Battery and fuel-cell laboratories coat thin sheets with small amounts of costly slurry, and often want to compare two recipes under the same conditions. A small maker of laboratory equipment needs a benchtop gantry robot for them: a two-station ultrasonic spray coater. Each station has a heated vacuum table and runs its own slurry, spray path and temperature, at the same time as the other.

The operator lays sheets in from the front, without reaching under the sprayer. Successive coats must be able to cross at right angles without the sheet being moved. Slurries are mostly water with some alcohol, and spills are wiped up with solvent. The laboratory provides extraction, dry gas and vacuum. Each station is taught with the laboratory's own pendant. This is a mid-priced product: cost matters, but an even coat matters more.

| Need | Target or limit |
|---|---|
| Volume | 60 machines a year |
| Coated field, each station | 200 × 200 mm |
| Spray tip above table | 20 to 80 mm |
| Horizontal travel | 500 mm/s |
| Even spraying speed over the whole field, both directions | 200 mm/s |
| Payload | 5 kg on a table, 2.5 kg on a spray head |
| Slurry flow | 0.02 to 4 ml/min |
| Table surface | up to 100 °C |
| Smallest sheet held flat | 100 × 100 mm |
| Bench space, hoses and cords excluded | 1,200 wide × 750 deep × 700 mm high |
| Mass | 70 kg at most |
| Supply | 220 V, 1,360 W, through an IEC C13 cord |
| Gas and vacuum | 6 mm hose; gas up to 0.3 bar at the head |
| Pendants | one nine-pin D-sub plug for each station |
| Emergency stop | ISO 13850, within reach at both stations; no head may drop |

---

**Two stations on one bench**

1. **Loads.** I allow 3.5 kg for a table and 5 kg for a head, both still to be weighed. With payload they move 8.5 and 7.5 kg. An even coat needs constant speed to the sheet's edge, so the run-out beyond the edge sets the acceleration.

2. **Stations side by side under a fixed bridge.** Two moving tables one behind the other need 2 × (200 + 200) = 800 mm of depth, and the bench allows 750. A bridge that travels over fixed tables would tie both stations to one fore-and-aft motion. So the bridge stands still, each head runs along it, and each table has its own slide. The tables' centres are 428 mm apart.

3. **Strokes.** A head travels from 90 to 340 mm off centre. The table's edges lie at 114 and 314, which leaves 24 and 26 mm of run-out. A table travels 300 mm. At the front its rear edge is over 60 mm clear of the head's face, so loading is open. At the rear the tip passes the table's front edge by only 4 mm.

**Fast across, safe when the power fails**

4. **Belts for the horizontal axes.** At 500 mm/s a 10 mm screw would turn at 3,000 rpm, where a stepper has little torque left. A 20-tooth, 3 mm pulley gives 60 mm a turn, so 500 rpm. The 57 mm closed-loop motor gives 80 N at speed and 120 N at peak.
   - Head at 500 mm/s in 24 mm: 0.5² / (2 × 0.024) = 5.2 m/s², × 7.5 kg = 39 N.
   - Table at 200 mm/s in 4 mm: 5 m/s², × 8.5 kg = 43 N.

5. **Belt tension.** Each strand is set to 120 N, equal to the peak drive, so that neither goes slack even where one side of the belt is very short. The pulley then feels 240 N, too much to hang on the motor's bearings alone. A small bridge holds a bearing 688 on the shaft's far end. The idler's fork slides on two shoulder screws, and a jack screw reached with the cover on sets the tension.

6. **A screw for the vertical axis.** The motor has a power-off brake, but holds the head through a short belt. If that broke, the loaded head's 74 N would turn a ball screw of 10 mm lead with 74 × 10 / (2π) = 118 N mm, and the head would drop. So the screw is trapezoidal, 12 mm thick with 2 mm lead, in a greased brass nut.
   - Its thread holds by itself if the friction coefficient is above 2 / (π × 11) × cos 15° = 0.056. Greased brass on steel has about 0.1.
   - At 1,200 rpm it moves 40 mm/s, so the whole 80 mm takes 2 s. That is enough, as spraying runs are level.
   - Lifting 74 N takes 74 × 5.5 × tan (3.3° + 5.9°) = 66 N mm, and the motor gives 175 there, enough for 196 N.

**A bridge that stays straight**

7. **Beam.** It is an aluminium 6063 profile 860 mm long and 115 high, with a closed box above and below the motor channel (I ≈ 4.1 × 10⁶ mm⁴). Both loaded heads at mid-span bend it by 147 × 860³ / (48 × 69,000 × 4.1 × 10⁶) = 0.007 mm; the posts' give comes on top, as does its twist under the overhanging heads, to be worked out. Dowels set the posts to the base and the beam to the posts.

8. **Short rails.** No head crosses the middle, so each has its own pair of 395 mm rails, the same as the tables use. Their screws span 375 mm, over which less pitch error builds up than along a full-length rail. One rail lies against a milled shoulder, and the carriage aligns the other.

**Crossing coats without moving the sheet**

9. **A turning nozzle.** Two opposed gas jets press the mist into a flat fan, which must lie across the direction of travel. A hollow-shaft motor turns it 90° each way, and a pin stops it at 100°. With so little turn the slurry tube can twist, and needs no rotary joint. Gas enters the turning hub between two PTFE glide rings.

10. **Atomiser.** Back mass, piezo rings, horn and probe measure 78.5 mm together. That is about one wave in titanium: 4,800 m/s / 60 kHz = 80 mm. The generator searches from 55 to 65 kHz. The horn is held at a node, between O-rings. Its M8 × 1 stud clamps the rings with 7.5 kN, or 32 MPa on 236 mm². The stud itself sees about 208 MPa, against a yield of 275 for grade 2; tightening adds torsion, about 280 in all at a thread friction of 0.2. So the horn needs a stronger titanium, and the preload is to be tested.

**Hot above, cool and dry below**

11. **Table.** A porous ceramic top, 190 × 196 × 4 mm, lifts out for cleaning. It lies in a milled aluminium body with suction channels. A 400 W mat is bonded underneath, over an air gap in 20 mm of phenolic laminate, which keeps heat from the carriage.

12. **Slurry away from mains.** Both syringe pumps sit behind the beam, and their tubes follow the chains to the heads, so no slurry line enters the base. The heating mats do carry mains, and still need a seal round them. Vacuum passes a trap before its valve. The stainless deck is sealed at its seams. A separate cabinet would take bench width, so the electrics sit in a drawer that slides out to the rear.

13. **Stops.** Either mushroom button opens one safety relay. Two contactors in series cut motor power and heaters; the relay also kills pumps, generators and valves, and the brakes close.

14. **Moving leads.** Along the horizontal axes, chains carry them at radii of 35 mm for the heads and at least 25 for the tables. The thickest leads, 6 and 4.5 mm, need five diameters: 30 and 22.5.

**Making 60 a year**

- Beam, posts, slide bodies, carriages and covers: sawn from aluminium profiles, some with screw ports and closed boxes; seats, openings and holes are machined. Rail seats stand 0.4 mm proud for milling.
- Deck, console, cheeks, tray and boxes: laser-cut, and folded where needed. No tooling.
- Pulley bridges, table bodies and the Z units' heads, feet and carriages: milled, with related seats cut in one set-up where possible.
- Atomiser, hub and idlers: turned.
- Bought: rails, motors, screws, belts, chains, pumps, heaters, ceramic tops and, except for the two station boards, the electrics.

**Assembly and service**

1. Join the cheeks with the deck members; lower in the deck and console; add seam strip, floor member, runners and feet.
2. Screw each table's slide body, with its rails and motor in place, through the deck to its members. Add belt, bumpers with their nuts from below, carriage and cover, tension the belt, stack the table from above and fit its chain.
3. Set the left post, the beam, then the right post. Add lid and pumps.
4. Build the Z units on their carriages, fit their chains, then add the nozzle units.
5. Lay the cables. Wire the drawer on the bench, plug in the frame's leads and push it home.
6. Test earth and stops, home all axes, and spray samples.

The drawer needs about 500 mm free behind the machine.

**Check against the brief**

| Target | Verdict |
|---|---|
| Field | Reach met: the tip passes all edges of 200 × 200 mm. Evenness at the front edge is open: if half the fan exceeds the 4 mm there, the table needs more stroke. The porous top ends up to 5 mm inside a full-size sheet's edge |
| Tip height | Met: 13.5 to 93.5 mm, for 20 to 80 |
| Speeds | Forces met by calculation: 39 and 43 N of 80 N, before friction. Whether a table's speed settles within its 4 mm of run-out is to be tested |
| Payload | Met by calculation: 5 kg at a table's corner, with the table's own weight, puts about 130 N on the most loaded ball block, and such blocks are rated in thousands; a loaded head weighs 74 N of the Z drive's 196 N |
| Crossing coats, front loading | Met: the nozzle turns 90°, and the table clears the head by over 60 mm |
| Flow | Met by the pump, rated 0.01 to 5 ml/min; whether the tip atomises 4 ml/min is to be tested. At that flow the 10 ml syringe refills every 2.5 min |
| 100 °C | To be tested, as is the laminate's life. About 139 kJ / 366 W = 6.3 min, without losses |
| Small sheet | To be tested, with leakage round it |
| Bench space | Met: 1,064 × 646 × 604 mm of 1,200 × 750 × 700 |
| Mass | To be weighed: specified at 55 kg, could reach 63 |
| Supply | 220 V and cord met; 1,360 W to be tested. Heaters and supplies at full rating add up to about 1,540 W before losses, so it relies on the motors' average draw. At rated force and full speed, all belts and screws together take 2 × (2 × 80 × 0.5 + 0.175 × 126) = 204 W of the motor supplies' 700 W, which brings the sum to 1,044 W and leaves 316 W for losses |
| Gas, vacuum, pendants | Connections met: 6 mm unions, a nine-pin socket a station; the pin-out is to be asked of the laboratory. 0.3 bar at the head to be tested; the inlet only throttles flow, so it needs a pressure regulator |
| Emergency stop | One button at each station. To be tested, also with a Z belt cut under a fully loaded head. The motor's brake holds a head through the belt; without the belt the screw's thread holds it, which needs a friction coefficient of 0.056 and has about 0.1 |
| Alcohol vapour | Extracted by the laboratory; what still reaches the drawer's electrics has to be worked out |
| Cost | Not costed; the profiles' dies have to be priced over 60 machines a year |

Weak spots, all still open:

- A fully loaded table that runs away at 500 mm/s is marginal for M4 threads in a 5 mm floor. So the tables' bumpers have M4 × 30 screws, which pass through the floor into steel nuts. The openings for these in the deck lie under the slide bodies, which are bedded in sealant. Before release, a blow at that speed has to prove them. The heads' bumpers do have M4 threads in the beam's 5 mm floor, as the motors' flanges leave no room for nuts behind the inner ones, and must stand such a blow with 7.5 kg. That is nearly as marginal, so they need thread inserts.
- The Z home sensor works at a 2.4 mm gap, with 2.43 assured, so it is set with a feeler gauge. That spares 0.03 mm, so the sensor must sit lower, nearer the stop pin's end.
- Nothing stirs the slurry in the syringe. It needs a stirrer, unless the laboratory's slurry proves stable.

design.py (build123d, millimetres) builds the pieces and their assembly, and ends with product, the parts list, where each made piece names the folder of its shop programs. Its other words: bodies: what moves as one, the first standing still; joins: how the copies of a body hold; joints: a tree, each at 0 in the pose drawn; loops: pins that close a linkage; couples: gears, screws, belts and cables; cables: drawn only; order: each copy with the way it comes from, and how far; show: about six seconds of the product at work; carries: the load of its use; yearly: how many are made in a year; spec: the ratings, loads, sizes and flows of such a product; drives: what moves each axis; tools: tool points with their payload. Part 1 of 4:

FILE: design.py
"""Dual-station benchtop ultrasonic spray coater: two heads on one bridge, each over a heated vacuum table."""

from collections import defaultdict
from math import copysign, cos, degrees, pi, radians, sin, sqrt, tan

from build123d import *


SIDES = {"left": -1, "right": 1}
LEFT, RIGHT, FRONT, BACK, DOWN, UP = (-1, 0, 0), (1, 0, 0), (0, -1, 0), (0, 1, 0), (0, 0, -1), (0, 0, 1)

# Metric screws: ISO 261 pitch, ISO 273 clearance hole, counterbore, hexagon key, ISO 10642 head
PITCH = {3: 0.5, 4: 0.7, 5: 0.8, 6: 1, 8: 1.25}
CLEAR = {3: 3.4, 4: 4.5, 5: 5.5, 6: 6.6, 8: 9}
HEAD_ROOM = {3: 6, 4: 8, 5: 10, 6: 11, 8: 14}
KEY = {2.5: 2, 3: 2.5, 4: 3, 5: 4, 6: 5, 8: 6}
SINK = 2.24
CLINCH_HOLE = 4.2
RING_T = 0.8  # toothed washers and ring lugs
LEAD_IN, PRESS, BEARING_PRESS, UNDER_REAMER = 0.5, 0.02, 0.01, 0.6
SEAT_STOCK = 0.4  # an extrusion stands so much proud where it is milled for a guide

# Base; y = 0 is the front edge of the deck
FOOT_H, FOOT_D, FOOT_X = 15, 38, 386
DECK_Z, BASE_HALF, BASE_DEPTH, CHEEK_T = 135, 430, 540, 6
INNER = BASE_HALF - CHEEK_T
PANEL_HALF = INNER - 0.5
SKIN, CONSOLE_T, BEND_R = 1.2, 1.5, 2
UNDER_DECK, REAR_Y = DECK_Z - SKIN, BASE_DEPTH + SKIN
DECK_END, DECK_SEAM, STRIP_W, STRIP_T = BASE_DEPTH + 4, 2, 30, 0.8
BROW, NOSE, KNEE = (-1, UNDER_DECK), (-54, 75), (-17, 39)
MEMBER_H, MEMBER_Y, MEMBER_FLANGE, MEMBER_WEB = 36, (-5, 13), 7, 3.5
MEMBER_PORTS = [(8, 9), (8, MEMBER_H - 9)]
DECK_MEMBERS = [(y, UNDER_DECK - MEMBER_H) for y in (135, 290, 452)]
FLOOR_MEMBER, FLOOR_SCREWS_X = (12, FOOT_H + CONSOLE_T), (-200, 0, 200)
STUDS_X, STUD_Y = (30, 120, 355), 8.5
# Tray and rear panel are a drawer that slides out on two runners
RUNNER, RUNNER_Y, RUNNER_SCREWS_Y, REAR_FOOT = (40, 30, 6), (34, 534), (70, 210, 350), (402, 475)
TRAY_T, TRAY_Y, TRAY_RIM, TRAY_SCREWS = 3, (28, 537), (400, 25), [(x, 528) for x in (-350, -120, 120, 350)]
TRAY_Z, TRAY_HALF, SILL_HALF = FOOT_H + RUNNER[2], INNER - RUNNER[2] - 0.5, INNER - RUNNER[0] - 4
TRAY_TOP, DRAWER_SCREWS_Z = TRAY_Z + TRAY_T, (35, 118)
BUTTON_X, BUTTON_PITCH, STOP_X, BUTTON_DOWN = 233, 34, 382, 38
BUTTONS = ("Green lens", "Red lens", "Pale lens", "Pale lens")
SOCKET_X, SOCKET_Z, JACK_PITCH, JACK_D, SOCKET_SHELL = 367, 28, 25, 2.85, (19.3, 10.7)  # DE-9 to IEC 60807-3, with jack screws 4-40 UNC
FAN_X, FAN_Z, FAN_SQUARE, TRAP_X, TRAP_PITCH, REAR_Z, INLET_PITCH = 320, 75, 71.5, 140, 54, 85, 40

# Bridge
POST_W, POST_D, POST_Y, POST_TOP, POST_CAP_T = 25, 110, 475, 459, 3
POST_H = POST_TOP - POST_CAP_T - FOOT_H
POST_WALL, POST_SHAFT_WALL, POST_WEB, POST_WEB_Y, POST_PORT_X = 5, 3, 3, 25, 13
POST_BOLTS_Z, POST_DOWELS = (35, 115), [(-40, 75), (40, 75)]
POST_BOLTS = [(y, z) for y in (-42, 42) for z in POST_BOLTS_Z]
WINDOW, WINDOW_LOW, WINDOW_HIGH = (28, 34, 8), 76, 311  # width, height and corner radius
SHELF_Z, SHELF_REACH, SHELF_D, SHELF_LEG, SHELF_T = 231, 77, 104, 74, 3
SHELF_SCREWS = [(y, z) for y in (-45, 45) for z in (167, 192)]
BEAM_Z, BEAM_SEAT_Y, BEAM_HALF, BEAM_LIP, BEAM_SLOT = 400, 452, 57.5, 23.5, 52
BEAM_BACK, BEAM_CHANNEL, BEAM_WALL, BEAM_REAR_WALL = -76.5, 33, 2.5, 4
BEAM_STRIP, BEAM_STRIP_T = (-57, -36), 4.5  # the walls are thicker where they are tapped
BEAM_PORTS = [(v, w) for v in (-46, 46) for w in (-10, -68)]
BEAM_DOWELS, HOLLOW_DOWEL, HOLLOW_DOWEL_SEAT = (BEAM_PORTS[0], BEAM_PORTS[3]), (6.4, 8, 10), 5.5
BEAM_LID_HALF, BEAM_LID_T, BEAM_LID_V = 45, 1.5, 38.5
BEAM_LID_SCREWS = [(x, k * BEAM_LID_V) for x in (-390, -270, 270, 390) for k in (-1, 1)]
PUMP_X, PUMP_HALF, PUMP_PITCH, PUMP_FOOT, PUMP_VALVE, PUMP_LEAD_X = 135, 95, 160, 3, (-78, 16, 44), 255  # behind the beam
RISER_X, RISER_Y, OUTLET_X, CLIP_X, CLIP_EAR = 288, 483, 88, 340, 21
BEAM_TOP, BEAM_BOTTOM, LID_Y = BEAM_Z + BEAM_HALF, BEAM_Z - BEAM_HALF, BEAM_SEAT_Y - BEAM_BACK + BEAM_LID_T

# Belt slides X and Y: u runs along the slide from the motor's axis, v across it, w up from the rail seats
FLOOR_T, RAIL_V, RAIL_EDGE = 5, 30, 10
SLIDE_RAIL = 395  # each head and each table runs on a pair of rails of its own
RAIL_HOLE = 3.5  # for M3, in the rails MGN12 and MGN15
MGN12 = dict(rail_w=12, rail_h=8, pitch=25, sunk=4.5, w=27, length=34.7, under=3, h=13, holes=(15, 20), thread=3.5)
MGN15 = dict(rail_w=15, rail_h=10, pitch=40, sunk=4.5, w=32, length=42.1, under=4, h=16, holes=(20, 25), thread=4)
BLOCK_U, BUMPER_U, BUMPER_V, BUMPER_D, BUMPER_H, BUMPER_CORE = 18.5, 45, 17.5, 12, 20.5, (7, 4)
CARRIAGE_HALF, CARRIAGE_TOP, CARRIAGE_PLATE, CARRIAGE_BRIDGE = 38, 32, 20, (20.5, 25.5)
RIB_V, FLANGE_V, FLANGE_W = (47.3, 51.3), 58, 25
MOUNT_DOWELS, DOWEL_D, DOWEL_LENGTH = [(0, -54), (0, 54)], 3, 10
MOUNT_HOLES = [(u, v) for u in (-20, 20) for v in (-53.8, 53.8)]
COVER_HALF, COVER_EDGE, COVER_CREST, COVER_T, COVER_GROOVES = 46.5, 23, 30.5, 1.8, (-9.5, -4.5, 4.5, 9.5)
COVER_R = (COVER_HALF**2 + (COVER_CREST - COVER_EDGE) ** 2) / (2 * (COVER_CREST - COVER_EDGE))
PILLAR_V, PILLAR_H, PILLAR_NEAR, PILLAR_FAR = 15, 27, -18.5, 5
COVER_SCREW_W = COVER_CREST - COVER_R + sqrt(COVER_R**2 - PILLAR_V**2)
BELT_PITCH, TEETH, TOOTH_H, BELT_BACK, BELT_W, BELT_LOW = 3, 20, 1.2, 1.2, 15, 4.5  # HTD 3M
PULLEY_R = TEETH * BELT_PITCH / (2 * pi) - 0.38
PULLEY_HUB, PULLEY_LOW = 6, -3
NEMA23, NEMA23_PILOT, NEMA23_FLANGE, NEMA23_LENGTH = 47.14, 38.1, 5, 70
NEMA23_SEAT = NEMA23_PILOT + 0.1
NEMA17, NEMA17_PILOT, Z_MOTOR_LENGTH, R_MOTOR_LENGTH = 31, 22, 92, 58
Z_MOTOR_SEAT = NEMA17_PILOT + 0.2  # the pilot slides in it
SLIDE_OUTLET, Z_OUTLET = 60, 62  # from a motor's face to its cable
BELT_TENSION, BELT_SQUEEZE = 120, 0.05  # newtons a strand, so that none goes slack at the drive's peak
CLAMP_HALF, CLAMP_LOW, CLAMP_TOP, CLAMP_GROOVE, WEDGE_ANGLE, WEDGE_V, WEDGE_FIN_V = 20.5, 3.5, 19.5, 1.8, 10, -4.2, -7.2
BRIDGE_U, BRIDGE_HALF, BRIDGE_W, BRIDGE_SEAT = (-29.5, -14, 12), 11, (21.5, 26.5), 15.5
BRIDGE_SCREWS = [(-24.5, -6), (-24.5, 6)]
CLAMP_HOLES, CLAMP_SEAT, CLAMP_STOP_V = [(u, 3.2) for u in (-12, -4, 4, 12)], 23, (0.5, 7)
IDLER_LOW, IDLER_H, IDLER_FLANGE_R, IDLER_FLANGE_T, IDLER_SHOULDER = 3.5, 17, 11, 0.8, 3.5
FORK_U, FORK_HALF, FORK_GAP, FORK_H, FORK_TAIL_H = (-6, 14, 17, 32), 11, (3, 21.3), 25.5, 15.9  # the idler floats 0.3 in the gap
FORK_SCREWS, FORK_TRAVEL, FORK_SLOT, GUIDE_SHOULDER, END_BEYOND = [(24.5, -7), (24.5, 7)], 4, 4.2, 16, 37
JACK_W = BELT_LOW + BELT_W / 2
SENSOR_AHEAD, SENSOR_TIP, SENSOR_LENGTH = 18, 2, 48
X_MOTOR, X_SPAN, X_HOME, X_STROKE = 30, 363, 90, 250
X_RAIL_MID = X_HOME + X_STROKE / 2
HEAD_X = {"left": 99, "right": 90}
STATION_X, Y_MOTOR, Y_SPAN, Y_HOME, Y_STROKE, Y_FRONT = 214, 46, 450, 130, 300, 4
Y_ENDS = (Y_FRONT - Y_MOTOR, Y_SPAN + END_BEYOND)
Y_RAIL_U = Y_HOME - Y_MOTOR + Y_STROKE / 2
Y_WALL, Y_WALL_H, EAR_V, EAR_R, Y_FIX_V = (48, 51), 12, 55, 5, 17
CAP_T, REAR_CAP_T, CAP_FOOT, CAP_SHOULDER, CAP_CREST = 3, 5, 52.5, (50, 25), 31.3

# Tables
TABLE, INSULATOR_T, TABLE_T, TOP_SIZE, TOP_T = 200, 20, 20, (190, 196), 4
TABLE_Z = DECK_Z + FLOOR_T + CARRIAGE_TOP
TABLE_BOLT, TABLE_BOLT_SEAT, MOUNT_SEAT = 89, 10.5, 9.5
HEATER, HEATER_T, HEATER_GAP, HEATER_BOX, HEATER_LEADS_Z, HEATER_LEADS = 160, 2, 2, (30, 24, 9), 12, (-2.8, 0, 2.8)
SUCTION_PITCH, SUCTION_ROWS, CHANNEL_W, CHANNEL_DEPTH = 20, 9, 8, 4
WELL_X, WELL_D, WELL_DEPTH, WELL_Z = 24, 6, 10, 9
PORT_Z, BRACKET_SCREW_Y, PROBE_Y, EARTH_Y, EARTH_PAD = 9, 60, 24, 80, (9, 0.3)
BRACKET_HALF, BRACKET_REACH, BRACKET_H, BRACKET_T, BRACKET_HOLES = 75, 29, 19, 1.5, (51, 61)

# Cable chains: pitch, outside and inside section, bend radius, links, fixed end's length and screws, moving end's length and screws
X_CHAIN = dict(pitch=28, h=22, w=40, room=(15, 30), radius=35, links=15, tail=115, tail_screws=(-100, -80), tip=34, tip_screws=(17, 27))
Y_CHAIN = dict(pitch=20, h=15, w=23, room=(10, 15), radius=26, links=28, tail=25, tail_screws=(-19, -11), tip=30, tip_screws=(14, 24))
LINK_SWING = 47
X_CHAIN_PIN, X_CHAIN_Y, X_CHAIN_END = 126, 493, 30
CABLE_WAYS, CABLE_WAY_OUT = [(RISER_X, RISER_Y, -1), (OUTLET_X, X_CHAIN_Y, 1)], 4  # into the beam from below, out at its top
Y_CHAIN_X, Y_CHAIN_PIN, Y_CHAIN_RISE, Y_CHAIN_END = 97, 90, 56, 75
DECK_WINDOW, DECK_WINDOW_Y, GLAND_H, GLAND_SPREAD = (24, 10, 3), 52, 4, 1.25
TABLE_LEADS = {"vacuum": (4, 5.2), "probe": (3, 1.5), "heater": (4.5, -2.4), "earth": (2.5, -6.1)}  # diameter, and place across the chain
BRACKET_Z = DECK_Z + Y_CHAIN_RISE

# Heads: x from the head's middle, y from the face of the X carriage, z from the floor
HEAD_Y = BEAM_SEAT_Y - CARRIAGE_TOP
Z_HALF, Z_BOTTOM, Z_TOP, Z_CAP_T, Z_FRONT, Z_BACK = 39, 321, 604, 10, -66, 100
Z_COVER_T, Z_SIDE_T, Z_COVER_END, Z_COVER_SCREW, Z_SIDE_SCREW_Y = 3, 2, -32, (15, 546), -48
Z_INNER = Z_HALF - Z_SIDE_T
Z_WALL_END, Z_PORT, Z_FOOT_T, Z_BODY_TOP, Z_PLATE_TOP, Z_SHELF_T = -20, (31, -11), 12, 541, 569, 6
Z_BODY_LOW, Z_SHELF_LOW = Z_BOTTOM + Z_FOOT_T, Z_PLATE_TOP - Z_SHELF_T
Z_SCREW_Y, Z_BELT_SPAN, Z_BELT_W, Z_LEAD, Z_RANGE = -47, 72, 9, 2, (-50, 30)  # so small a lead cannot run back
Z_BELT_SETTING = (-2, 1)  # the motor slides so far to tension the belt
Z_MOTOR_Y, Z_PULLEY_LOW = Z_SCREW_Y + Z_BELT_SPAN, Z_PLATE_TOP + 5
Z_RAIL, Z_RAIL_MID, Z_SENSOR, Z_BUFFER, BUFFER_D, BUFFER_H = 190, 440, (26, -26), (-26, -26), 10, 13
Z_DOWELS, Z_DOWEL, Z_STOP, Z_STOP_PIN, BUFFER_GIVE = [(-33, -4), (33, -4)], (4, 12), (12, -26), (4, 20), 1.5
Z_PILLARS = [(x, y) for x in (-30, 30) for y in (-55, 90)]
RETAINER, RETAINER_SCREW = (40, 28, 2), 16
BOX_LOW, BOX_WINDOW, BOX_UNIONS = 484, (19, 513), {"liquid": (62, 496), "coax": (82, 496)}
BOX_H = Z_TOP - Z_CAP_T - 0.3 - BOX_LOW
BOX_SCREWS = [(-20, 552), (45, Z_PLATE_TOP - Z_SHELF_T / 2)]
LEAD_HOLE = (21, X_CHAIN_Y - HEAD_Y - 6)
SLIDE_Z, SLIDE_HALF_H, SLIDE_T, SLIDE_BLOCK, SLIDE_SCREWS = 454.5, 43, 10, 21.25, (-30, 0, 30)
Z_STOP_TIP = Z_BODY_TOP - BUFFER_H + BUFFER_GIVE
Z_SENSOR_TIP = Z_STOP_TIP + 0.4  # set by a feeler gauge: it switches within the stroke, and the stop pin keeps the carriage off its face
SLIDE_BACK = -FLOOR_T - MGN15["h"]
NUT_BOSS, NUT_D, NUT_FLANGE, NUT_PCD, NUT_LENGTH = (22, 13), 24, (40, 30, 10), 32, 40  # the nut is turned to these sizes
FACE_HALF, FACE_T, FACE_TOP, FACE_LOW, FACE_TAB = 48, 3, 503, 388, 379
FACE_SCREWS = [439.5 + 29 * i for i in range(3)]
SPACER_T, SPACER_WINDOW, LEAD_WINDOW, LEAD_CLIP, LEAD_CLIP_EAR = 8, (-99, -42, 414, 440), (-86, 476), (-86, 451), 11
SPACER_IN = FACE_HALF - SPACER_T
R_Y, R_Z, R_PLATE_T, R_PLATE_SCREW, R_RANGE = -94, 389, 10, 16, 90
R_FLANGE, R_FLANGE_SCREWS, R_OUTLET = (74, 44, 4), [(x, y) for x in (-31, 31) for y in (-9, 9)], 13
R_MOTOR_Z = R_PLATE_T + R_FLANGE[2]

# Atomiser: z from the underside of the R motor plate
HUB_R, SEAM, HUB_LOW, CONE_RIM, CONE_LOW, NOSE_LOW = 26, -29, -51, -56, -62, -66
FACE_Y = R_Y - HUB_R
GAS_Z, GAS_ANGLE, GAS_SEAT_R, TAB_SCREW_Z = -14, 25, 25.4, -6
SPIGOT_R, SPIGOT_H, NECK_R, NECK_PLAY, NECK_TOP, GRUB_Z, SHAFT_END, DUCT_R = 15, 2, 8.5, 0.15, 4.7, -6, -10, 6.25
HUB_BEARING_R, HUB_BEARING_W, CIRCLIP = 13, 5, (16.2, 20.5, 1)  # two bearings 6803, and a circlip DIN 471 17 x 1
SEALS_Z, SEAL_R, SEAL_W, GLIDE_T = (-18.5, -10.25), 11, 2.5, 1  # PTFE glide rings, each inside an O-ring that is squeezed 16%
STOP_R, STOP_SWING, STOP_GROOVE = 19, R_RANGE + 10, (4, 3)
CAVITY_R, CAVITY_TOP, NODE_R, NODE_T, NODE_ROOM, CONE_FLOOR, CONE_SCREW_R = 13, -31.5, 15, 2, 2.2, -60.5, 20
BUNG_D, BUNG_LOW, BUNG_H, BUNG_HOLES = 8.9, -27, 8, {"liquid": (0, 1.6), "coax": (2.4, 1.4)}
IN_SHAFT = {"liquid": 0, "coax": 1.7}  # the two lie side by side in the R motor's bore
# Back mass, rings, horn and probe are one wave long, with a node at the flange, no force at the probe's joint, and a gain of 23 at the tip.
PIEZO_R, PIEZO_BORE, PIEZO_H, BACK_MASS_H, FRONT_MASS, STUD_D = 10, 10, 6, 6.5, (-4.5, 3.5), 8  # from the node
HORN_LOW, HORN_BORE, PROBE_STUD, PROBE_THREAD = -75, 2, 5, (4, 0.5)
PROBE_R, PROBE_STEP, PROBE_TIP_R, PROBE_TIP_BORE = 3, 16, 2.1, (1.7, 19.5)
STACK_H = FRONT_MASS[1] + PIEZO_H + BACK_MASS_H
STEM_R, STEM_TOP, STEM_BODY, STEM_LOW, STEM_BORE = 5.5, -60.5, (-82, -73), -94, 7.2
TIP_R, TIP_BULGE, TIP_SEAM, TIP_LOW, PROBE_LOW = 10, (-105.5, -94), -98, -110, -113.5
PLENUM_R, PLENUM_Z, SHROUD_R, DISH_R, JET_D, JET_ANGLE = 8.3, (-106.5, -102.5), 2.5, (4.6, 7), 1.5, 30

# Electrics on the tray: width, length between the lugs and height, x and y of each copy on the right, and its terminals
UNITS = {
    "Motor supply": ((115, 215, 30), [(350, 165)], 2),
    "Stepper driver": ((75.5, 102, 34), [(140 + 77 * i, 375) for i in range(4)], 4),
    "Controller": ((140, 100, 25), [(205, 240)], 15),
    "Generator": ((70, 110, 35), [(90, 235)], 3),
    "Heater relay": ((45, 37.6, 28), [(85, 125)], 3),
    "Solenoid valve": ((28, 60, 32), [(48, 370), (80, 370)], 3),
    "Contactor": ((58, 45, 40), [(200, 478)], 12),
    "Logic supply": ((97, 129, 30), [(0, 100)], 4),
    "Safety relay": ((92, 100, 36), [(0, 230)], 12),
    "Terminal strip": ((60, 40, 20), [(0, 420)], 12),
}
UNIONS_X = [x for x, _ in UNITS["Solenoid valve"][1]]
LUG, LUG_T = 5, 2
TAPPED_BASES = {"Motor supply": (4, [(x, y) for x in (-25, 25) for y in (-75, 75)]), "Logic supply": (3, [(0, -39), (0, 39)])}  # these have no lugs
EARTH_STUD, DECK_EARTH, REAR_EARTH, LUG_BARREL = (0, 340), (STATION_X, 380), (-33, 44), (16, 0, 2)
BOARD_AT, BOARD_SIZE, BOARD_T, BOARD_LIFT = (210, 128), (120, 76), 1.6, 10
BOARD_HOLES = [(x, y) for x in (-55, 55) for y in (-33, 33)]
BOARD_INPUTS = {name: (-39 + 13 * i, -31) for i, name in enumerate(("start", "stop", "vacuum button", "spray button", "supply"))}
BOARD_OUTPUTS = {name: (-39 + 13 * i, 31) for i, name in enumerate(("heater", "gas", "vacuum", "pump", "brake", "fan"))}
BOARD_BUS = (48, 0)


# ---------------------------------------------------------------- features

HOLE_TABLE = []  # every hole of the piece that is being built, for its machining programs


def facing(point, way):
    return Plane(point, z_dir=way).location


def square(pitch):
    return [(x * pitch / 2, y * pitch / 2) for x in (-1, 1) for y in (-1, 1)]


def circle(radius, count, start=0):
    return [(radius * cos(radians(start + 360 * i / count)), radius * sin(radians(start + 360 * i / count))) for i in range(count)]


def at_z(points, z):
    return [(x, y, z) for x, y in points]


def cut_holes(points, way, steps, **record):
    """Holes whose mouths look along way; steps are (diameter, depth) from the mouth inward."""
    rim = [(0, 0, -steps[0][1]), *((d / 2, 0, -depth) for d, depth in steps if d), (0, 0, -steps[-1][1])]
    with Locations(*(facing(p, way) for p in points)):
        add(Solid.revolve(Face(Wire.make_polygon(rim)), 360, Axis.Z), mode=Mode.SUBTRACT)
    HOLE_TABLE.extend(dict(at=tuple(p), way=tuple(way), **record) for p in points if record)


def drilled(points, way, d, depth, blind=False):
    cut_holes(points, way, [(d, -0.5), (d, depth), *[(0, depth + 0.3 * d)] * blind], d=d, depth=depth, blind=blind)


def reamed(points, way, d, depth, blind=False):
    """A blind hole for a pin is drilled deeper than it is reamed; a wider seat ends at a shoulder."""
    core, under = round(d - 0.2, 1), UNDER_REAMER * (blind and d <= 6)
    floor = [(core, depth), (core, depth + under), (0, depth + under + 0.3 * core)] * bool(under)
    cut_holes(points, way, [(d + 2 * LEAD_IN, 0), (d, LEAD_IN), (d, depth), *floor], d=d, depth=depth, blind=blind, fit=True, under=under)


def lead_in(points, way, d):
    cut_holes(points, way, [(d + 2 * LEAD_IN, 0), (d - 2, LEAD_IN + 1)])


def countersunk(points, way, size, depth):
    mouth, d = SINK * size, CLEAR[size]
    cut_holes(points, way, [(mouth + 1, -0.5), (d, (mouth - d) / 2), (d, depth)], d=d, depth=depth, blind=False, sink=mouth)


def counterbored(points, way, size, depth, sunk):
    room, d = HEAD_ROOM[size], CLEAR[size]
    cut_holes(points, way, [(room, 0), (room, sunk), (d, sunk), (d, depth)], d=d, depth=depth, blind=False, bore=(room, sunk))


def tapped(points, way, size, depth, blind=False, pitch=None, port=False):
    """A thread at its major diameter; a blind one is drilled three pitches deeper, one in an extruded port not at all."""
    pitch = pitch or PITCH[size]
    core = round(size - pitch, 2)
    floor = [(core, depth), (core, depth + 3 * pitch), (0, depth + 3 * pitch + 0.3 * core)] * blind
    cut_holes(points, way, [(size, -0.3), (size, depth), *floor], d=core, depth=depth, blind=blind, tap=size, pitch=pitch, port=port)


def block(xs, ys, zs, mode=Mode.ADD):
    with Locations((min(xs), min(ys), min(zs))):
        Box(abs(xs[1] - xs[0]), abs(ys[1] - ys[0]), abs(zs[1] - zs[0]), align=Align.MIN, mode=mode)


def rod(d, z0, z1, mode=Mode.ADD):
    with Locations((0, 0, (z0 + z1) / 2)):
        Cylinder(d / 2, abs(z1 - z0), mode=mode)


def hexagon(flats, z0, z1, mode=Mode.ADD):
    with BuildSketch(Plane.XY.offset(z0)) as sketch:
        RegularPolygon(flats / 2, 6, major_radius=False)
    extrude(sketch.sketch, amount=z1 - z0, dir=UP, mode=mode)


def outline(points):
    """A closed outline; a third number rounds that corner."""
    with BuildSketch() as sketch:
        Polygon(*(p[:2] for p in points), align=None)
        for p in points:
            if len(p) > 2:
                fillet(sketch.vertices().sort_by_distance((*p[:2], 0))[0], p[2])
    return sketch.sketch


def oblong(xs, ys, radius):
    return outline([(xs[0], ys[0], radius), (xs[1], ys[0], radius), (xs[1], ys[1], radius), (xs[0], ys[1], radius)])


def both_halves(points):
    return [*points, *((-p[0], *p[1:]) for p in reversed(points))]


def offset_line(points, by):
    """The line that runs at a distance to the left of a line of straight runs."""
    runs = [(Vector(*b) - Vector(*a)).normalized() for a, b in zip(points, points[1:])]
    normals = [Vector(-r.Y, r.X) for r in (runs[0], *runs, runs[-1])]
    moved = [Vector(*p) + (m + n) * (by / (1 + m.dot(n))) for p, m, n in zip(points, normals, normals[1:])]
    return [(p.X, p.Y) for p in moved]


def bend_radius(thickness):
    return max(BEND_R, thickness)


def folded(points, thickness):
    """The section of a bent sheet whose metal lies to the left of the points."""
    other = offset_line(points, thickness)
    turns_left = [(Vector(*b) - Vector(*a)).cross(Vector(*c) - Vector(*b)).Z > 0 for a, b, c in zip(points, points[1:], points[2:])]
    near = [(*p, bend_radius(thickness) + thickness * left) for p, left in zip(points[1:], turns_left)]
    far = [(*p, bend_radius(thickness) + thickness * (not left)) for p, left in zip(other[1:], turns_left)]
    return outline([points[0], *near, points[-1], other[-1], *far[::-1], other[0]])


def turned(profile, mode=Mode.ADD):
    revolve(Plane.XZ * outline(profile), Axis.Z, mode=mode)


def along_x(section, x0, x1, mode=Mode.ADD):
    extrude(Plane.YZ.offset(x0) * section, amount=x1 - x0, dir=RIGHT, mode=mode)


def along_y(section, y0, y1, mode=Mode.ADD):
    extrude(Plane.XZ.offset(-y0) * section, amount=y1 - y0, dir=BACK, mode=mode)


def along_z(section, z0, z1, mode=Mode.ADD):
    extrude(Plane.XY.offset(z0) * section, amount=z1 - z0, dir=UP, mode=mode)


def mirrored(part):
    with BuildPart() as other:
        mirror(part, about=Plane.YZ)
    for hole in HOLE_TABLE:
        hole.update({key: (-hole[key][0], *hole[key][1:]) for key in ("at", "way")})
    return other.part


def window(across, along, grown=0, size=WINDOW):
    w, h = size[0] / 2 + grown, size[1] / 2 + grown
    return oblong((across - w, across + w), (along - h, along + h), size[2] + grown)


# ---------------------------------------------------------------- base

def member_screws(members):
    return [(y + dy, z + dz) for y, z in members for dy, dz in MEMBER_PORTS]


def runner_screws():
    return [(y, POST_BOLTS_Z[0]) for y in RUNNER_SCREWS_Y]


def slide_screws_x():
    return [s * STATION_X + v for s in (-1, 1) for v in (-Y_FIX_V, Y_FIX_V)]


def floor_holes(y):
    """These screws, and those of the front feet, pass through the console's flange into the floor member."""
    return [(x, y) for x in FLOOR_SCREWS_X], [(-FOOT_X, y), (FOOT_X, y)]


def make_right_cheek():
    proud = 0.5
    with BuildPart() as cheek:
        along_x(outline([(BASE_DEPTH, FOOT_H, 2), (BASE_DEPTH, DECK_Z, 2), (-proud, DECK_Z, 4), (NOSE[0] - proud, NOSE[1], 4),
                         (KNEE[0] - proud, KNEE[1], 3), (KNEE[0] - proud, FOOT_H, 2)]), 0, CHEEK_T)
        along_x(window(POST_Y, WINDOW_LOW), 0, CHEEK_T, Mode.SUBTRACT)
        drilled([(CHEEK_T, POST_Y + y, z) for y, z in POST_BOLTS], RIGHT, CLEAR[8], CHEEK_T)
        reamed([(CHEEK_T, POST_Y + y, z) for y, z in POST_DOWELS], RIGHT, 6 - PRESS, CHEEK_T)
        countersunk([(CHEEK_T, y, z) for y, z in member_screws([*DECK_MEMBERS, FLOOR_MEMBER]) + runner_screws()], RIGHT, 5, CHEEK_T)
        tapped([(CHEEK_T / 2, BASE_DEPTH, z) for z in DRAWER_SCREWS_Z], BACK, 3, 8, blind=True)
    return cheek.part


def make_left_cheek():
    return mirrored(make_right_cheek())


def member_section():
    (front, back), web = MEMBER_Y, MEMBER_Y[1] - MEMBER_WEB
    with BuildSketch() as section:
        add(outline([(front, 0), (back, 0), (back, MEMBER_H), (front, MEMBER_H), (front, MEMBER_H - MEMBER_FLANGE),
                     (web, MEMBER_H - MEMBER_FLANGE), (web, MEMBER_FLANGE), (front, MEMBER_FLANGE)]))
        with Locations(*MEMBER_PORTS):
            Circle(4.5)
            Circle((5 - PITCH[5]) / 2, mode=Mode.SUBTRACT)
    return section.sketch


def member_with_ports():
    along_x(member_section(), -INNER, INNER)
    for s in (-1, 1):
        tapped([(s * INNER, y, z) for y, z in MEMBER_PORTS], (s, 0, 0), 5, 13, port=True)


def make_deck_member():
    with BuildPart() as member:
        member_with_ports()
        tapped([(x, 0, MEMBER_H) for x in slide_screws_x()], UP, 5, MEMBER_FLANGE)
    return member.part


def make_floor_member():
    screws, feet = floor_holes(0)
    with BuildPart() as member:
        member_with_ports()
        tapped(at_z(screws, 0), DOWN, 5, MEMBER_FLANGE)
        tapped(at_z(feet, 0), DOWN, 6, MEMBER_FLANGE)
    return member.part


def make_right_runner():
    ledge, leg, wall = RUNNER
    with BuildPart() as runner:
        along_y(outline([(0, 0), (0, leg), (-wall, leg), (-wall, wall), (-ledge, wall), (-ledge, 0)]), *RUNNER_Y)
        tapped([(0, y, z - FOOT_H) for y, z in runner_screws()], RIGHT, 5, wall)
        drilled([(0, POST_Y + y, z - FOOT_H) for y, z in POST_BOLTS if z < FOOT_H + leg], RIGHT, CLEAR[8], wall)
        tapped([(REAR_FOOT[0] - INNER, REAR_FOOT[1], 0)], DOWN, 6, wall)
    return runner.part


def make_left_runner():
    return mirrored(make_right_runner())


def deck_studs(s):
    return [(s * x, STUD_Y) for x in STUDS_X]


def deck_chain_nuts(s):
    return [(s * Y_CHAIN_X, Y_CHAIN_PIN + u) for u in Y_CHAIN["tail_screws"]]


def make_right_deck():
    with BuildPart() as deck:
        along_z(oblong((DECK_SEAM / 2, PANEL_HALF), (0, DECK_END), 1), -SKIN, 0)
        along_z(oblong((STATION_X - 30, STATION_X + 30), (Y_MOTOR - 30, Y_MOTOR + 47), 2), -SKIN, 0, Mode.SUBTRACT)  # Y motor and front bumpers' nuts
        drilled([(STATION_X + v, Y_MOTOR + u, 0) for u, v in bumpers(Y_HOME - Y_MOTOR, Y_STROKE)[2:]], UP, 15, SKIN)  # a socket reaches the rear bumpers' nuts
        along_z(window(Y_CHAIN_X, DECK_WINDOW_Y, size=DECK_WINDOW), -SKIN, 0, Mode.SUBTRACT)
        drilled([(STATION_X, Y_HOME - SENSOR_AHEAD, 0)], UP, 22, SKIN)
        drilled([(x, y, 0) for x in slide_screws_x() if x > 0 for y, _ in DECK_MEMBERS], UP, CLEAR[5], SKIN)
        drilled(at_z([*deck_studs(1), DECK_EARTH], 0), UP, 4, SKIN)
        drilled(at_z(deck_chain_nuts(1), 0), UP, CLINCH_HOLE, SKIN)
    return deck.part


def make_left_deck():
    return mirrored(make_right_deck())


def make_deck_strip():
    with BuildPart() as lap:
        along_z(oblong((-STRIP_W / 2, STRIP_W / 2), (0, DECK_END), 1), 0, STRIP_T)
    return lap.part


def on_slope(x):
    """A place on the console's sloping face, z pointing out of it."""
    down = (Vector(0, *NOSE) - Vector(0, *BROW)).normalized()
    return Plane(Vector(x, *BROW) + down * BUTTON_DOWN, x_dir=RIGHT, z_dir=down.cross(Vector(RIGHT)))


def buttons_x(s):
    return [s * (BUTTON_X + BUTTON_PITCH * i) for i in range(len(BUTTONS))]


def make_console():
    y, _ = FLOOR_MEMBER
    screws, feet = floor_holes(y)
    with BuildPart() as console:
        along_x(folded([(16, UNDER_DECK), BROW, NOSE, KNEE, (KNEE[0], FOOT_H), (y + FOOT_D / 2, FOOT_H)], CONSOLE_T), -PANEL_HALF, PANEL_HALF)
        for s in (-1, 1):
            drilled([on_slope(x).origin for x in buttons_x(s)], on_slope(0).z_dir, 16.2, CONSOLE_T)
            drilled([on_slope(s * STOP_X).origin], on_slope(0).z_dir, 22.3, CONSOLE_T)
            for size in ((*SOCKET_SHELL, 2), (JACK_PITCH + 2.6, 2.6, 1.2)):  # the socket's shell, and ears for its jack screws
                along_y(window(s * SOCKET_X, SOCKET_Z, 0.3, size), KNEE[0], KNEE[0] + CONSOLE_T, Mode.SUBTRACT)
            drilled(at_z(deck_studs(s), UNDER_DECK), UP, 5, CONSOLE_T)
            drilled(at_z(deck_studs(s), FOOT_H), DOWN, 15, CONSOLE_T)  # a socket reaches the studs' nuts
        drilled(at_z(screws, FOOT_H), DOWN, 6, CONSOLE_T)
        drilled(at_z(feet, FOOT_H), DOWN, 7, CONSOLE_T)
    return console.part


def fan_screws(s):
    return [(s * FAN_X + dx, FAN_Z + dz) for dx, dz in square(FAN_SQUARE)]


def trap_screws(s):
    return [(s * TRAP_X + k * TRAP_PITCH / 2, REAR_Z) for k in (-1, 1)]


def drawer_screws():
    return [(s * (INNER + CHEEK_T / 2), z) for s in (-1, 1) for z in DRAWER_SCREWS_Z]


def make_rear_panel():
    low, high, ear = TRAY_Z - SKIN, UNDER_DECK - 0.3, BASE_HALF + 4
    on_panel = lambda points: [(x, 0, z) for x, z in points]
    with BuildPart() as panel:
        along_x(folded([(-22, low), (0, low), (0, high), (-22, high)], SKIN), -PANEL_HALF, PANEL_HALF)
        for s in (-1, 1):
            block((s * SILL_HALF, s * PANEL_HALF), (-22, 0), (low, TRAY_TOP + 1), Mode.SUBTRACT)  # clears the runner
        along_y(oblong((-ear, ear), (TRAY_TOP + 1, high - 5), 2), -SKIN, 0)
        with BuildSketch(Plane.XZ):
            for s in (-1, 1):
                for dz in range(-32, 33, 8):
                    with Locations((s * FAN_X, FAN_Z + dz)):
                        SlotOverall(round(2 * sqrt(38**2 - dz**2)), 5)
            with Locations((0, REAR_Z)):
                RectangleRounded(29, 49, 2)  # IEC 60320 C14 inlet module
        extrude(amount=SKIN, mode=Mode.SUBTRACT)
        for s in (-1, 1):
            drilled(on_panel(fan_screws(s)), BACK, CLEAR[4], SKIN)
            drilled(on_panel([*trap_screws(s), (s * INLET_PITCH / 2, REAR_Z)]), BACK, CLINCH_HOLE, SKIN)
            drilled(on_panel([(s * TRAP_X, REAR_Z)]), BACK, 37, SKIN)
            drilled(on_panel([(s * x, REAR_Z) for x in UNIONS_X]), BACK, 12.3, SKIN)
        drilled(on_panel([REAR_EARTH]), BACK, 4, SKIN)
        drilled(on_panel(drawer_screws()), BACK, CLEAR[3] + 0.4, SKIN)
        drilled([(x, y - REAR_Y, low) for x, y in TRAY_SCREWS], DOWN, CLEAR[4], SKIN)
    return panel.part


def unit_places(name):
    return [(s * x, y) for s in (-1, 1) for x, y in UNITS[name][1] if x or s > 0]


def unit_holes(name):
    return TAPPED_BASES[name][1] if name in TAPPED_BASES else [(0, k * (UNITS[name][0][1] / 2 + LUG)) for k in (-1, 1)]


def unit_screws(name):
    return [(x + dx, y + dy) for x, y in unit_places(name) for dx, dy in unit_holes(name)]


def lug_screws():
    return [p for name in UNITS if name not in TAPPED_BASES for p in unit_screws(name)]


def board_posts():
    return [(s * BOARD_AT[0] + x, BOARD_AT[1] + y) for s in (-1, 1) for x, y in BOARD_HOLES]


def make_tray():
    (front, back), (rim, rim_h) = TRAY_Y, TRAY_RIM
    with BuildPart() as tray:
        along_x(folded([(front, rim_h), (front, 0), (back, 0)], TRAY_T), -rim, rim)
        along_z(oblong((-TRAY_HALF, TRAY_HALF), (front + 12, back), 3), 0, TRAY_T)
        with BuildSketch():
            with Locations((-210, 66), (210, 66)):
                with GridLocations(10, 0, 14, 1):
                    SlotOverall(36, 5, rotation=90)  # air inlet
            with Locations((-283, 175), (283, 175)):
                with GridLocations(0, 10, 1, 18):
                    SlotOverall(14, 5)  # along the motor supplies
        extrude(amount=TRAY_T, mode=Mode.SUBTRACT)
        tapped(at_z(lug_screws(), TRAY_T), UP, 3, TRAY_T)
        tapped(at_z(TRAY_SCREWS, TRAY_T), UP, 4, TRAY_T)
        drilled(at_z(board_posts(), 0), DOWN, CLINCH_HOLE, TRAY_T)
        for name, (size, _) in TAPPED_BASES.items():
            drilled(at_z(unit_screws(name), 0), DOWN, CLEAR[size], TRAY_T)
        drilled([(*EARTH_STUD, 0)], DOWN, 4, TRAY_T)
    return tray.part


def make_station_board():
    with BuildPart() as board:
        with BuildSketch():
            Rectangle(*BOARD_SIZE)
            with Locations(*BOARD_HOLES):
                Circle(1.6, mode=Mode.SUBTRACT)
        extrude(amount=BOARD_T)
    return board.part


# ---------------------------------------------------------------- bridge

def post_section():
    half = POST_D / 2
    near, far = POST_WEB_Y - POST_WEB / 2, POST_WEB_Y + POST_WEB / 2
    with BuildSketch() as section:
        add(oblong((0, POST_W), (-half, half), 2))
        for cell, wall in (((POST_WEB - half, -far), POST_WALL), ((-near, near), POST_SHAFT_WALL), ((far, half - POST_WEB), POST_WALL)):
            add(oblong((POST_WALL, POST_W - wall), cell, 1), mode=Mode.SUBTRACT)
        with Locations((POST_PORT_X, -POST_WEB_Y), (POST_PORT_X, POST_WEB_Y)):
            Circle(3.5)
    return section.sketch


def beam_bolts(ports=BEAM_PORTS):
    return [(BEAM_SEAT_Y - w - POST_Y, BEAM_Z + v) for v, w in ports]


def make_right_post():
    jack = [(BEAM_SEAT_Y - JACK_W - POST_Y, BEAM_Z)]
    with BuildPart() as post:
        along_z(post_section(), 0, POST_H)
        for z in (WINDOW_LOW, WINDOW_HIGH):
            along_x(window(0, z - FOOT_H), 0, POST_WALL, Mode.SUBTRACT)
        for size, points in ((8, POST_BOLTS), (6, beam_bolts()), (4, jack)):  # heads seat inside the post
            drilled([(0, y, z - FOOT_H) for y, z in points if (y, z) not in beam_bolts(BEAM_DOWELS)], LEFT, CLEAR[size], POST_WALL)
            drilled([(POST_W, y, z - FOOT_H) for y, z in points], RIGHT, HEAD_ROOM[size], POST_WALL)
        for d, points in ((6, POST_DOWELS), (HOLLOW_DOWEL[1], beam_bolts(BEAM_DOWELS))):  # these square the beam to the base
            reamed([(0, y, z - FOOT_H) for y, z in points], LEFT, d + PRESS, POST_WALL)
        tapped([(POST_W, y, z - FOOT_H) for y, z in SHELF_SCREWS], RIGHT, 4, POST_WALL)
        tapped([(POST_PORT_X, k * POST_WEB_Y, POST_H) for k in (-1, 1)], UP, 3, 7, blind=True)
    return post.part


def make_left_post():
    return mirrored(make_right_post())


def make_post_cap():
    with BuildPart() as cap:
        along_z(oblong((0, POST_W), (-POST_D / 2, POST_D / 2), 2), 0, POST_CAP_T)
        countersunk([(POST_PORT_X, k * POST_WEB_Y, POST_CAP_T) for k in (-1, 1)], UP, 3, POST_CAP_T)
    return cap.part


def make_shelf():
    with BuildPart() as shelf:
        along_y(folded([(SHELF_REACH, 0), (0, 0), (0, -SHELF_LEG)], SHELF_T), -SHELF_D / 2, SHELF_D / 2)
        fillet(shelf.edges().filter_by(Axis.Z).group_by(Axis.X)[-1], 5)
        drilled([(0, y, z - SHELF_Z) for y, z in SHELF_SCREWS], LEFT, CLEAR[4], SHELF_T)
    return shelf.part


def rail_holes(length, guide, every=1):
    count = int((length - 2 * RAIL_EDGE) // guide["pitch"]) + 1
    return [(i - (count - 1) / 2) * guide["pitch"] for i in range(0, count, every)]


def rail_screws(middle):
    return [(middle + u, v) for u in rail_holes(SLIDE_RAIL, MGN12, 3) for v in (-RAIL_V, RAIL_V)]


def bumpers(home, stroke):
    return [(u, v) for u in (home - BUMPER_U, home + stroke + BUMPER_U) for v in (-BUMPER_V, BUMPER_V)]


def pillars(span):
    return [(u, v) for u in (PILLAR_NEAR, span + PILLAR_FAR) for v in (-PILLAR_V, PILLAR_V)]


def fork_screws(span):
    return [(span + u, v) for u, v in FORK_SCREWS]


def slide_floor_holes(frame, span, home, stroke, nutted=False):
    """What one belt slide needs in the floor that it stands on; the bumpers' screws are tapped into it, or nutted under it"""
    moved = lambda points, w=0: [(frame * Pos(u, v, w)).position for u, v in points]
    drilled(moved([(0, 0)]), UP, NEMA23_SEAT, FLOOR_T)
    lead_in(moved([(0, 0)], -FLOOR_T), DOWN, NEMA23_SEAT)
    tapped(moved(square(NEMA23) + BRIDGE_SCREWS + bumpers(home, stroke) * (not nutted)), UP, 4, FLOOR_T)
    if nutted:
        drilled(moved(bumpers(home, stroke)), UP, CLEAR[4], FLOOR_T)
    tapped(moved(pillars(span) + fork_screws(span)), UP, 3, FLOOR_T)
    tapped(moved([(home - SENSOR_AHEAD, 0)]), UP, 8, FLOOR_T, pitch=1)


def rail_seats(stock):
    """One rail lies against a shoulder, and the other is aligned to it by the carriage; stock is what the mill takes off."""
    edge = RAIL_V + MGN12["rail_w"] / 2
    add(outline([(edge - stock, 0), (edge + 2.5, 0), (edge + 2.5, 1.5), (edge - stock, 1.5)]))
    if stock:
        for v in (-RAIL_V, RAIL_V):
            add(outline([(v - 7, 0), (v + 7, 0), (v + 7, stock), (v - 7, stock)]))


def beam_section(stock=0):
    with BuildSketch() as section:
        add(outline(both_halves([(BEAM_CHANNEL, -FLOOR_T), (BEAM_CHANNEL, BEAM_BACK, 1), (BEAM_HALF, BEAM_BACK, 1), (BEAM_HALF, BEAM_LIP, 2),
                                 (BEAM_SLOT, BEAM_LIP, 0.5), (BEAM_SLOT, 0, 1)])))
        rail_seats(stock)
        for k in (-1, 1):
            add(oblong(sorted((k * (BEAM_CHANNEL + BEAM_WALL), k * (BEAM_HALF - BEAM_WALL))), (BEAM_BACK + BEAM_REAR_WALL, -FLOOR_T), 1), mode=Mode.SUBTRACT)
            add(oblong(sorted((k * (BEAM_HALF - BEAM_STRIP_T), k * BEAM_HALF)), BEAM_STRIP, 0.5))
        with Locations(*BEAM_PORTS):
            Circle(5.5)
            Circle((6 - PITCH[6]) / 2, mode=Mode.SUBTRACT)
    return section.sketch


def x_slide(s):
    return Rot(0, 0, 0 if s > 0 else 180) * Pos(X_MOTOR, 0, 0)


def cable_way(x, y):
    return Pos(x + copysign(CABLE_WAY_OUT, x), BEAM_SEAT_Y - y) * Rot(0, 0, 90) * window(0, 0)


def pump_screws(s):
    return [(s * PUMP_X + a * PUMP_PITCH / 2, b * BEAM_LID_V) for a in (-1, 1) for b in (-1, 1)]


def lid_screws():
    return BEAM_LID_SCREWS + pump_screws(-1) + pump_screws(1)


def make_beam():
    with BuildPart() as beam:
        along_x(beam_section(), -BASE_HALF, BASE_HALF)
        tapped(at_z(rail_screws(-X_RAIL_MID) + rail_screws(X_RAIL_MID), 0), UP, 3, FLOOR_T)
        tapped(at_z(lid_screws(), BEAM_BACK), DOWN, 3, BEAM_REAR_WALL)
        for s in (-1, 1):
            slide_floor_holes(x_slide(s), X_SPAN, X_HOME - X_MOTOR, X_STROKE)
            tapped([(s * BASE_HALF, v, w) for v, w in BEAM_PORTS], (s, 0, 0), 6, 23, port=True)
            reamed([(s * BASE_HALF, v, w) for v, w in BEAM_DOWELS], (s, 0, 0), HOLLOW_DOWEL[1] - PRESS, HOLLOW_DOWEL_SEAT, blind=True)
            for x, y, side in CABLE_WAYS:
                along_y(cable_way(s * x, y), *sorted((side * BEAM_CHANNEL, side * BEAM_HALF)), Mode.SUBTRACT)
            tapped([(s * (X_CHAIN_PIN + u), BEAM_HALF, BEAM_SEAT_Y - X_CHAIN_Y) for u in X_CHAIN["tail_screws"]], BACK, 3, BEAM_STRIP_T)
            tapped([(s * CLIP_X, -BEAM_HALF, BEAM_SEAT_Y - RISER_Y - CLIP_EAR)], FRONT, 3, BEAM_STRIP_T)
    return beam.part


def make_beam_lid():
    with BuildPart() as lid:
        along_z(oblong((0.5 - BASE_HALF, BASE_HALF - 0.5), (-BEAM_LID_HALF, BEAM_LID_HALF), 2), -BEAM_LID_T, 0)
        drilled(at_z(lid_screws(), 0), UP, CLEAR[3], BEAM_LID_T)
        drilled([(s * PUMP_LEAD_X, 0, 0) for s in (-1, 1)], UP, 8, BEAM_LID_T)
    return lid.part

# ---------------------------------------------------------------- belt slides

def cover_section():
    with BuildSketch() as section:
        with Locations((0, COVER_CREST - COVER_R)):
            Circle(COVER_R)
        with Locations((0, COVER_CREST - COVER_R - COVER_T)):
            Circle(COVER_R, mode=Mode.SUBTRACT)
        Rectangle(2 * COVER_HALF, COVER_CREST + 1, align=(Align.CENTER, Align.MIN), mode=Mode.INTERSECT)
        with Locations((0, PILLAR_H)):
            Rectangle(2 * PILLAR_V + 8, 2, align=(Align.CENTER, Align.MIN))
        with Locations(*((v, COVER_CREST - v**2 / (2 * COVER_R)) for v in COVER_GROOVES)):
            Circle(0.6, mode=Mode.SUBTRACT)
    return section.sketch


def slide_cover(ends, span):
    with BuildPart() as cover:
        along_x(cover_section(), *ends)
        countersunk(at_z(pillars(span), COVER_SCREW_W), UP, 3, COVER_SCREW_W - PILLAR_H)
    return cover.part


def make_x_cover():
    return slide_cover((0.4 - X_MOTOR, X_SPAN + END_BEYOND - 0.4), X_SPAN)


def make_y_cover():
    return slide_cover((Y_ENDS[0] + 0.4, Y_ENDS[1] - 0.4), Y_SPAN)


def y_body_section(stock=0):
    with BuildSketch() as section:
        add(outline(both_halves([(EAR_V, -FLOOR_T), (EAR_V, 0), (Y_WALL[1] + 1.5, 4), (Y_WALL[1], Y_WALL_H, 1), (Y_WALL[0], Y_WALL_H, 1),
                                 (Y_WALL[0], 0, 1)])))
        rail_seats(stock)
        if stock:
            add(outline(both_halves([(Y_WALL[1], -FLOOR_T - stock), (Y_WALL[1], -FLOOR_T)])))
        with Locations((-EAR_V, 0), (EAR_V, 0)):
            Circle(EAR_R)
            Circle((4 - PITCH[4]) / 2, mode=Mode.SUBTRACT)
    return section.sketch


def y_body_screws():
    return [(y - Y_MOTOR, v) for y, _ in DECK_MEMBERS for v in (-Y_FIX_V, Y_FIX_V)]


def make_y_body():
    with BuildPart() as body:
        along_x(y_body_section(), *Y_ENDS)
        tapped(at_z(rail_screws(Y_RAIL_U), 0), UP, 3, FLOOR_T)
        slide_floor_holes(Location(), Y_SPAN, Y_HOME - Y_MOTOR, Y_STROKE, nutted=True)
        countersunk(at_z(y_body_screws(), 0), UP, 5, FLOOR_T)
        for u, way in zip(Y_ENDS, (LEFT, RIGHT)):
            tapped([(u, v, 0) for v in (-EAR_V, EAR_V)], way, 4, 10, port=True)
    return body.part


def y_cap(thickness, jack):
    side, shoulder = CAP_SHOULDER
    with BuildPart() as cap:
        with BuildSketch(Plane.YZ) as face:
            with BuildLine():
                Polyline((-side, shoulder), (-CAP_FOOT, 0), (-EAR_V, -FLOOR_T), (EAR_V, -FLOOR_T), (CAP_FOOT, 0), (side, shoulder))
                ThreePointArc((side, shoulder), (0, CAP_CREST), (-side, shoulder))
            make_face()
            fillet(face.vertices().group_by(Axis.Y)[-1], 5)
            with Locations((-EAR_V, 0), (EAR_V, 0)):
                Circle(EAR_R)
        extrude(amount=thickness)
        drilled([(0, v, 0) for v in (-EAR_V, EAR_V)] + [(0, 0, JACK_W)] * jack, LEFT, CLEAR[4], thickness)
    return cap.part


def make_front_cap():
    return y_cap(CAP_T, jack=False)


def make_rear_cap():
    return y_cap(REAR_CAP_T, jack=True)


def on_wedge(w):
    return WEDGE_V + (w - BELT_LOW) * tan(radians(WEDGE_ANGLE)), w


def carriage_section(stock=0):
    """One fin backs the belt; the clamp's screws draw it up the slope of the other, into the belt's teeth, until it seats on a rib in the roof."""
    seat, top, (tunnel, bridge), back = MGN12["h"] - stock, CARRIAGE_TOP + stock, CARRIAGE_BRIDGE, PULLEY_R + BELT_BACK
    wing = [(14.5, bridge, 1), (16.3, CARRIAGE_PLATE), (RIB_V[0], CARRIAGE_PLATE, 0.5), (RIB_V[0], top), (FLANGE_V, top),
            (FLANGE_V, FLANGE_W, 1), (RIB_V[1], FLANGE_W, 0.5), (RIB_V[1], seat)]
    near, far = CLAMP_STOP_V
    stop = [(far + 1, tunnel, 0.5), (far, CLAMP_TOP, 0.5), (near, CLAMP_TOP, 0.5), (near - 1, tunnel, 0.5)]
    fins = [(back + 4, seat), (back + 4, BELT_LOW, 1), (back, BELT_LOW, 1), (back, tunnel, 0.5), *stop,
            (*on_wedge(tunnel), 0.5), (*on_wedge(BELT_LOW), 1), (WEDGE_FIN_V, BELT_LOW, 1), (WEDGE_FIN_V, tunnel, 0.5)]
    return outline([*wing, *fins, (-12, tunnel, 0.5), (-12, seat), *((-p[0], *p[1:]) for p in reversed(wing))])


def block_holes(guide):
    return [(a * guide["holes"][0] / 2, b * guide["holes"][1] / 2) for a in (-1, 1) for b in (-1, 1)]


def carriage_blocks():
    return [(u, v) for u in (-BLOCK_U, BLOCK_U) for v in (-RAIL_V, RAIL_V)]


def carriage_screws():
    return [(u + du, v + dv) for u, v in carriage_blocks() for du, dv in block_holes(MGN12)]


def make_carriage():
    _, bridge = CARRIAGE_BRIDGE
    with BuildPart() as carriage:
        along_x(carriage_section(), -CARRIAGE_HALF, CARRIAGE_HALF)
        counterbored(at_z(carriage_screws(), CARRIAGE_PLATE), UP, 3, CARRIAGE_PLATE - MGN12["h"], 4)
        counterbored(at_z(CLAMP_HOLES, bridge), UP, 3, bridge - CLAMP_TOP, bridge - CLAMP_SEAT)
        tapped(at_z(MOUNT_HOLES, CARRIAGE_TOP), UP, 4, CARRIAGE_TOP - FLANGE_W)
        reamed(at_z(MOUNT_DOWELS, CARRIAGE_TOP), UP, DOWEL_D - PRESS, CARRIAGE_TOP - FLANGE_W)
    return carriage.part


def clamp_grooves():
    return [BELT_PITCH * i for i in range(-6, 7)]


def clamp_section():
    land = PULLEY_R + BELT_SQUEEZE
    return outline([on_wedge(CLAMP_LOW), (land, CLAMP_LOW), (land, CLAMP_TOP), on_wedge(CLAMP_TOP)])


def make_belt_clamp():
    with BuildPart() as clamp:
        along_x(clamp_section(), -CLAMP_HALF, CLAMP_HALF)
        with BuildSketch():
            with Locations(*((u, PULLEY_R) for u in clamp_grooves())):
                Rectangle(CLAMP_GROOVE, 2 * TOOTH_H)
        extrude(amount=CLAMP_TOP, mode=Mode.SUBTRACT)
        tapped(at_z(CLAMP_HOLES, CLAMP_TOP), UP, 3, 8.5, blind=True)
    return clamp.part


def bridge_plan():
    return outline([(BRIDGE_U[0], -BRIDGE_HALF, 1), (BRIDGE_U[2], -BRIDGE_HALF, 8), (BRIDGE_U[2], BRIDGE_HALF, 8), (BRIDGE_U[0], BRIDGE_HALF, 1)])


def make_pulley_bridge():
    """Holds a bearing 688 on the motor shaft's end, which takes two thirds of the belt's pull. It centres itself before it is screwed tight."""
    (_, step, tip), (under, top) = BRIDGE_U, BRIDGE_W
    with BuildPart() as bridge:
        along_z(bridge_plan(), 0, top)
        block((step, tip), (-BRIDGE_HALF, BRIDGE_HALF), (0, under), Mode.SUBTRACT)
        reamed([(0, 0, top)], UP, 16 - BEARING_PRESS, top - under)
        counterbored(at_z(BRIDGE_SCREWS, top), UP, 4, top, top - BRIDGE_SEAT)
    return bridge.part


def make_tension_fork():
    tip, throat, step, end = FORK_U
    with BuildPart() as fork:
        along_y(outline([(tip, 0), (end, 0), (end, FORK_TAIL_H), (step, FORK_TAIL_H), (step, FORK_H), (tip, FORK_H)]), -FORK_HALF, FORK_HALF)
        along_y(oblong((tip - 5, throat), FORK_GAP, 3.5), -FORK_HALF, FORK_HALF, Mode.SUBTRACT)
        with BuildSketch():
            with Locations(*FORK_SCREWS):
                SlotCenterToCenter(FORK_TRAVEL, FORK_SLOT)
        extrude(amount=FORK_TAIL_H, mode=Mode.SUBTRACT)
        reamed([(0, 0, FORK_H)], UP, 5 - PRESS, FORK_H)
        tapped([(end, 0, JACK_W)], RIGHT, 4, 13.5, blind=True)
    return fork.part


def idler_profile():
    rim, tread, t, seat = IDLER_FLANGE_R, PULLEY_R - TOOTH_H, IDLER_FLANGE_T, (11 - BEARING_PRESS) / 2
    outside = [(rim, IDLER_H), (rim, IDLER_H - t), (tread, IDLER_H - t), (tread, t), (rim, t), (rim, 0)]
    inside = [(seat + LEAD_IN, IDLER_H), (seat, IDLER_H - LEAD_IN), (seat, IDLER_SHOULDER), (4.75, IDLER_SHOULDER), (4.75, 0)]  # two bearings 685
    return outside, inside


def from_profile(profile):
    outside, inside = profile
    turned(outside + inside[::-1])


def make_idler():
    with BuildPart() as idler:
        from_profile(idler_profile())
    return idler.part


# ---------------------------------------------------------------- tables; the side toward the chain is +x

def table_mounts():
    return [(v, u) for u, v in MOUNT_HOLES]


def heater_recesses():
    bed, (length, width, _) = HEATER / 2 + 2, HEATER_BOX
    return oblong((-bed, bed), (-bed, bed), 6), oblong((bed - length - 6, TABLE / 2 - 6), (-width / 2 - 2, width / 2 + 2), 6)


def make_insulator():
    half, (bed, bay), floor = TABLE / 2, heater_recesses(), INSULATOR_T - HEATER_T - HEATER_GAP
    with BuildPart() as plate:
        along_z(oblong((-half, half), (-half, half), 1.5), 0, INSULATOR_T)
        along_z(bed, floor, INSULATOR_T, Mode.SUBTRACT)  # air lies between the mat and the board
        along_z(bay, floor - HEATER_BOX[2] - 1, INSULATOR_T, Mode.SUBTRACT)
        counterbored(at_z(table_mounts(), floor), UP, 4, floor, floor - MOUNT_SEAT)
        tapped(at_z(square(2 * TABLE_BOLT), INSULATOR_T), UP, 5, INSULATOR_T)
        reamed([(v, u, 0) for u, v in MOUNT_DOWELS], DOWN, DOWEL_D + PRESS, floor)
        drilled([(half, 0, HEATER_LEADS_Z)], RIGHT, 10, 6)
    return plate.part


def suction_rows():
    return [SUCTION_PITCH * (i - (SUCTION_ROWS - 1) / 2) for i in range(SUCTION_ROWS)]


def top_seat():
    x, y = (size / 2 + 0.15 for size in TOP_SIZE)
    return oblong((-x, x), (-y, y), 6)


def vacuum_channels():
    with BuildSketch() as channel:
        SlotCenterToCenter(2 * suction_rows()[-1], CHANNEL_W)
    return [*(Pos(x, 0) * Rot(0, 0, 90) * channel.sketch for x in suction_rows()), channel.sketch]
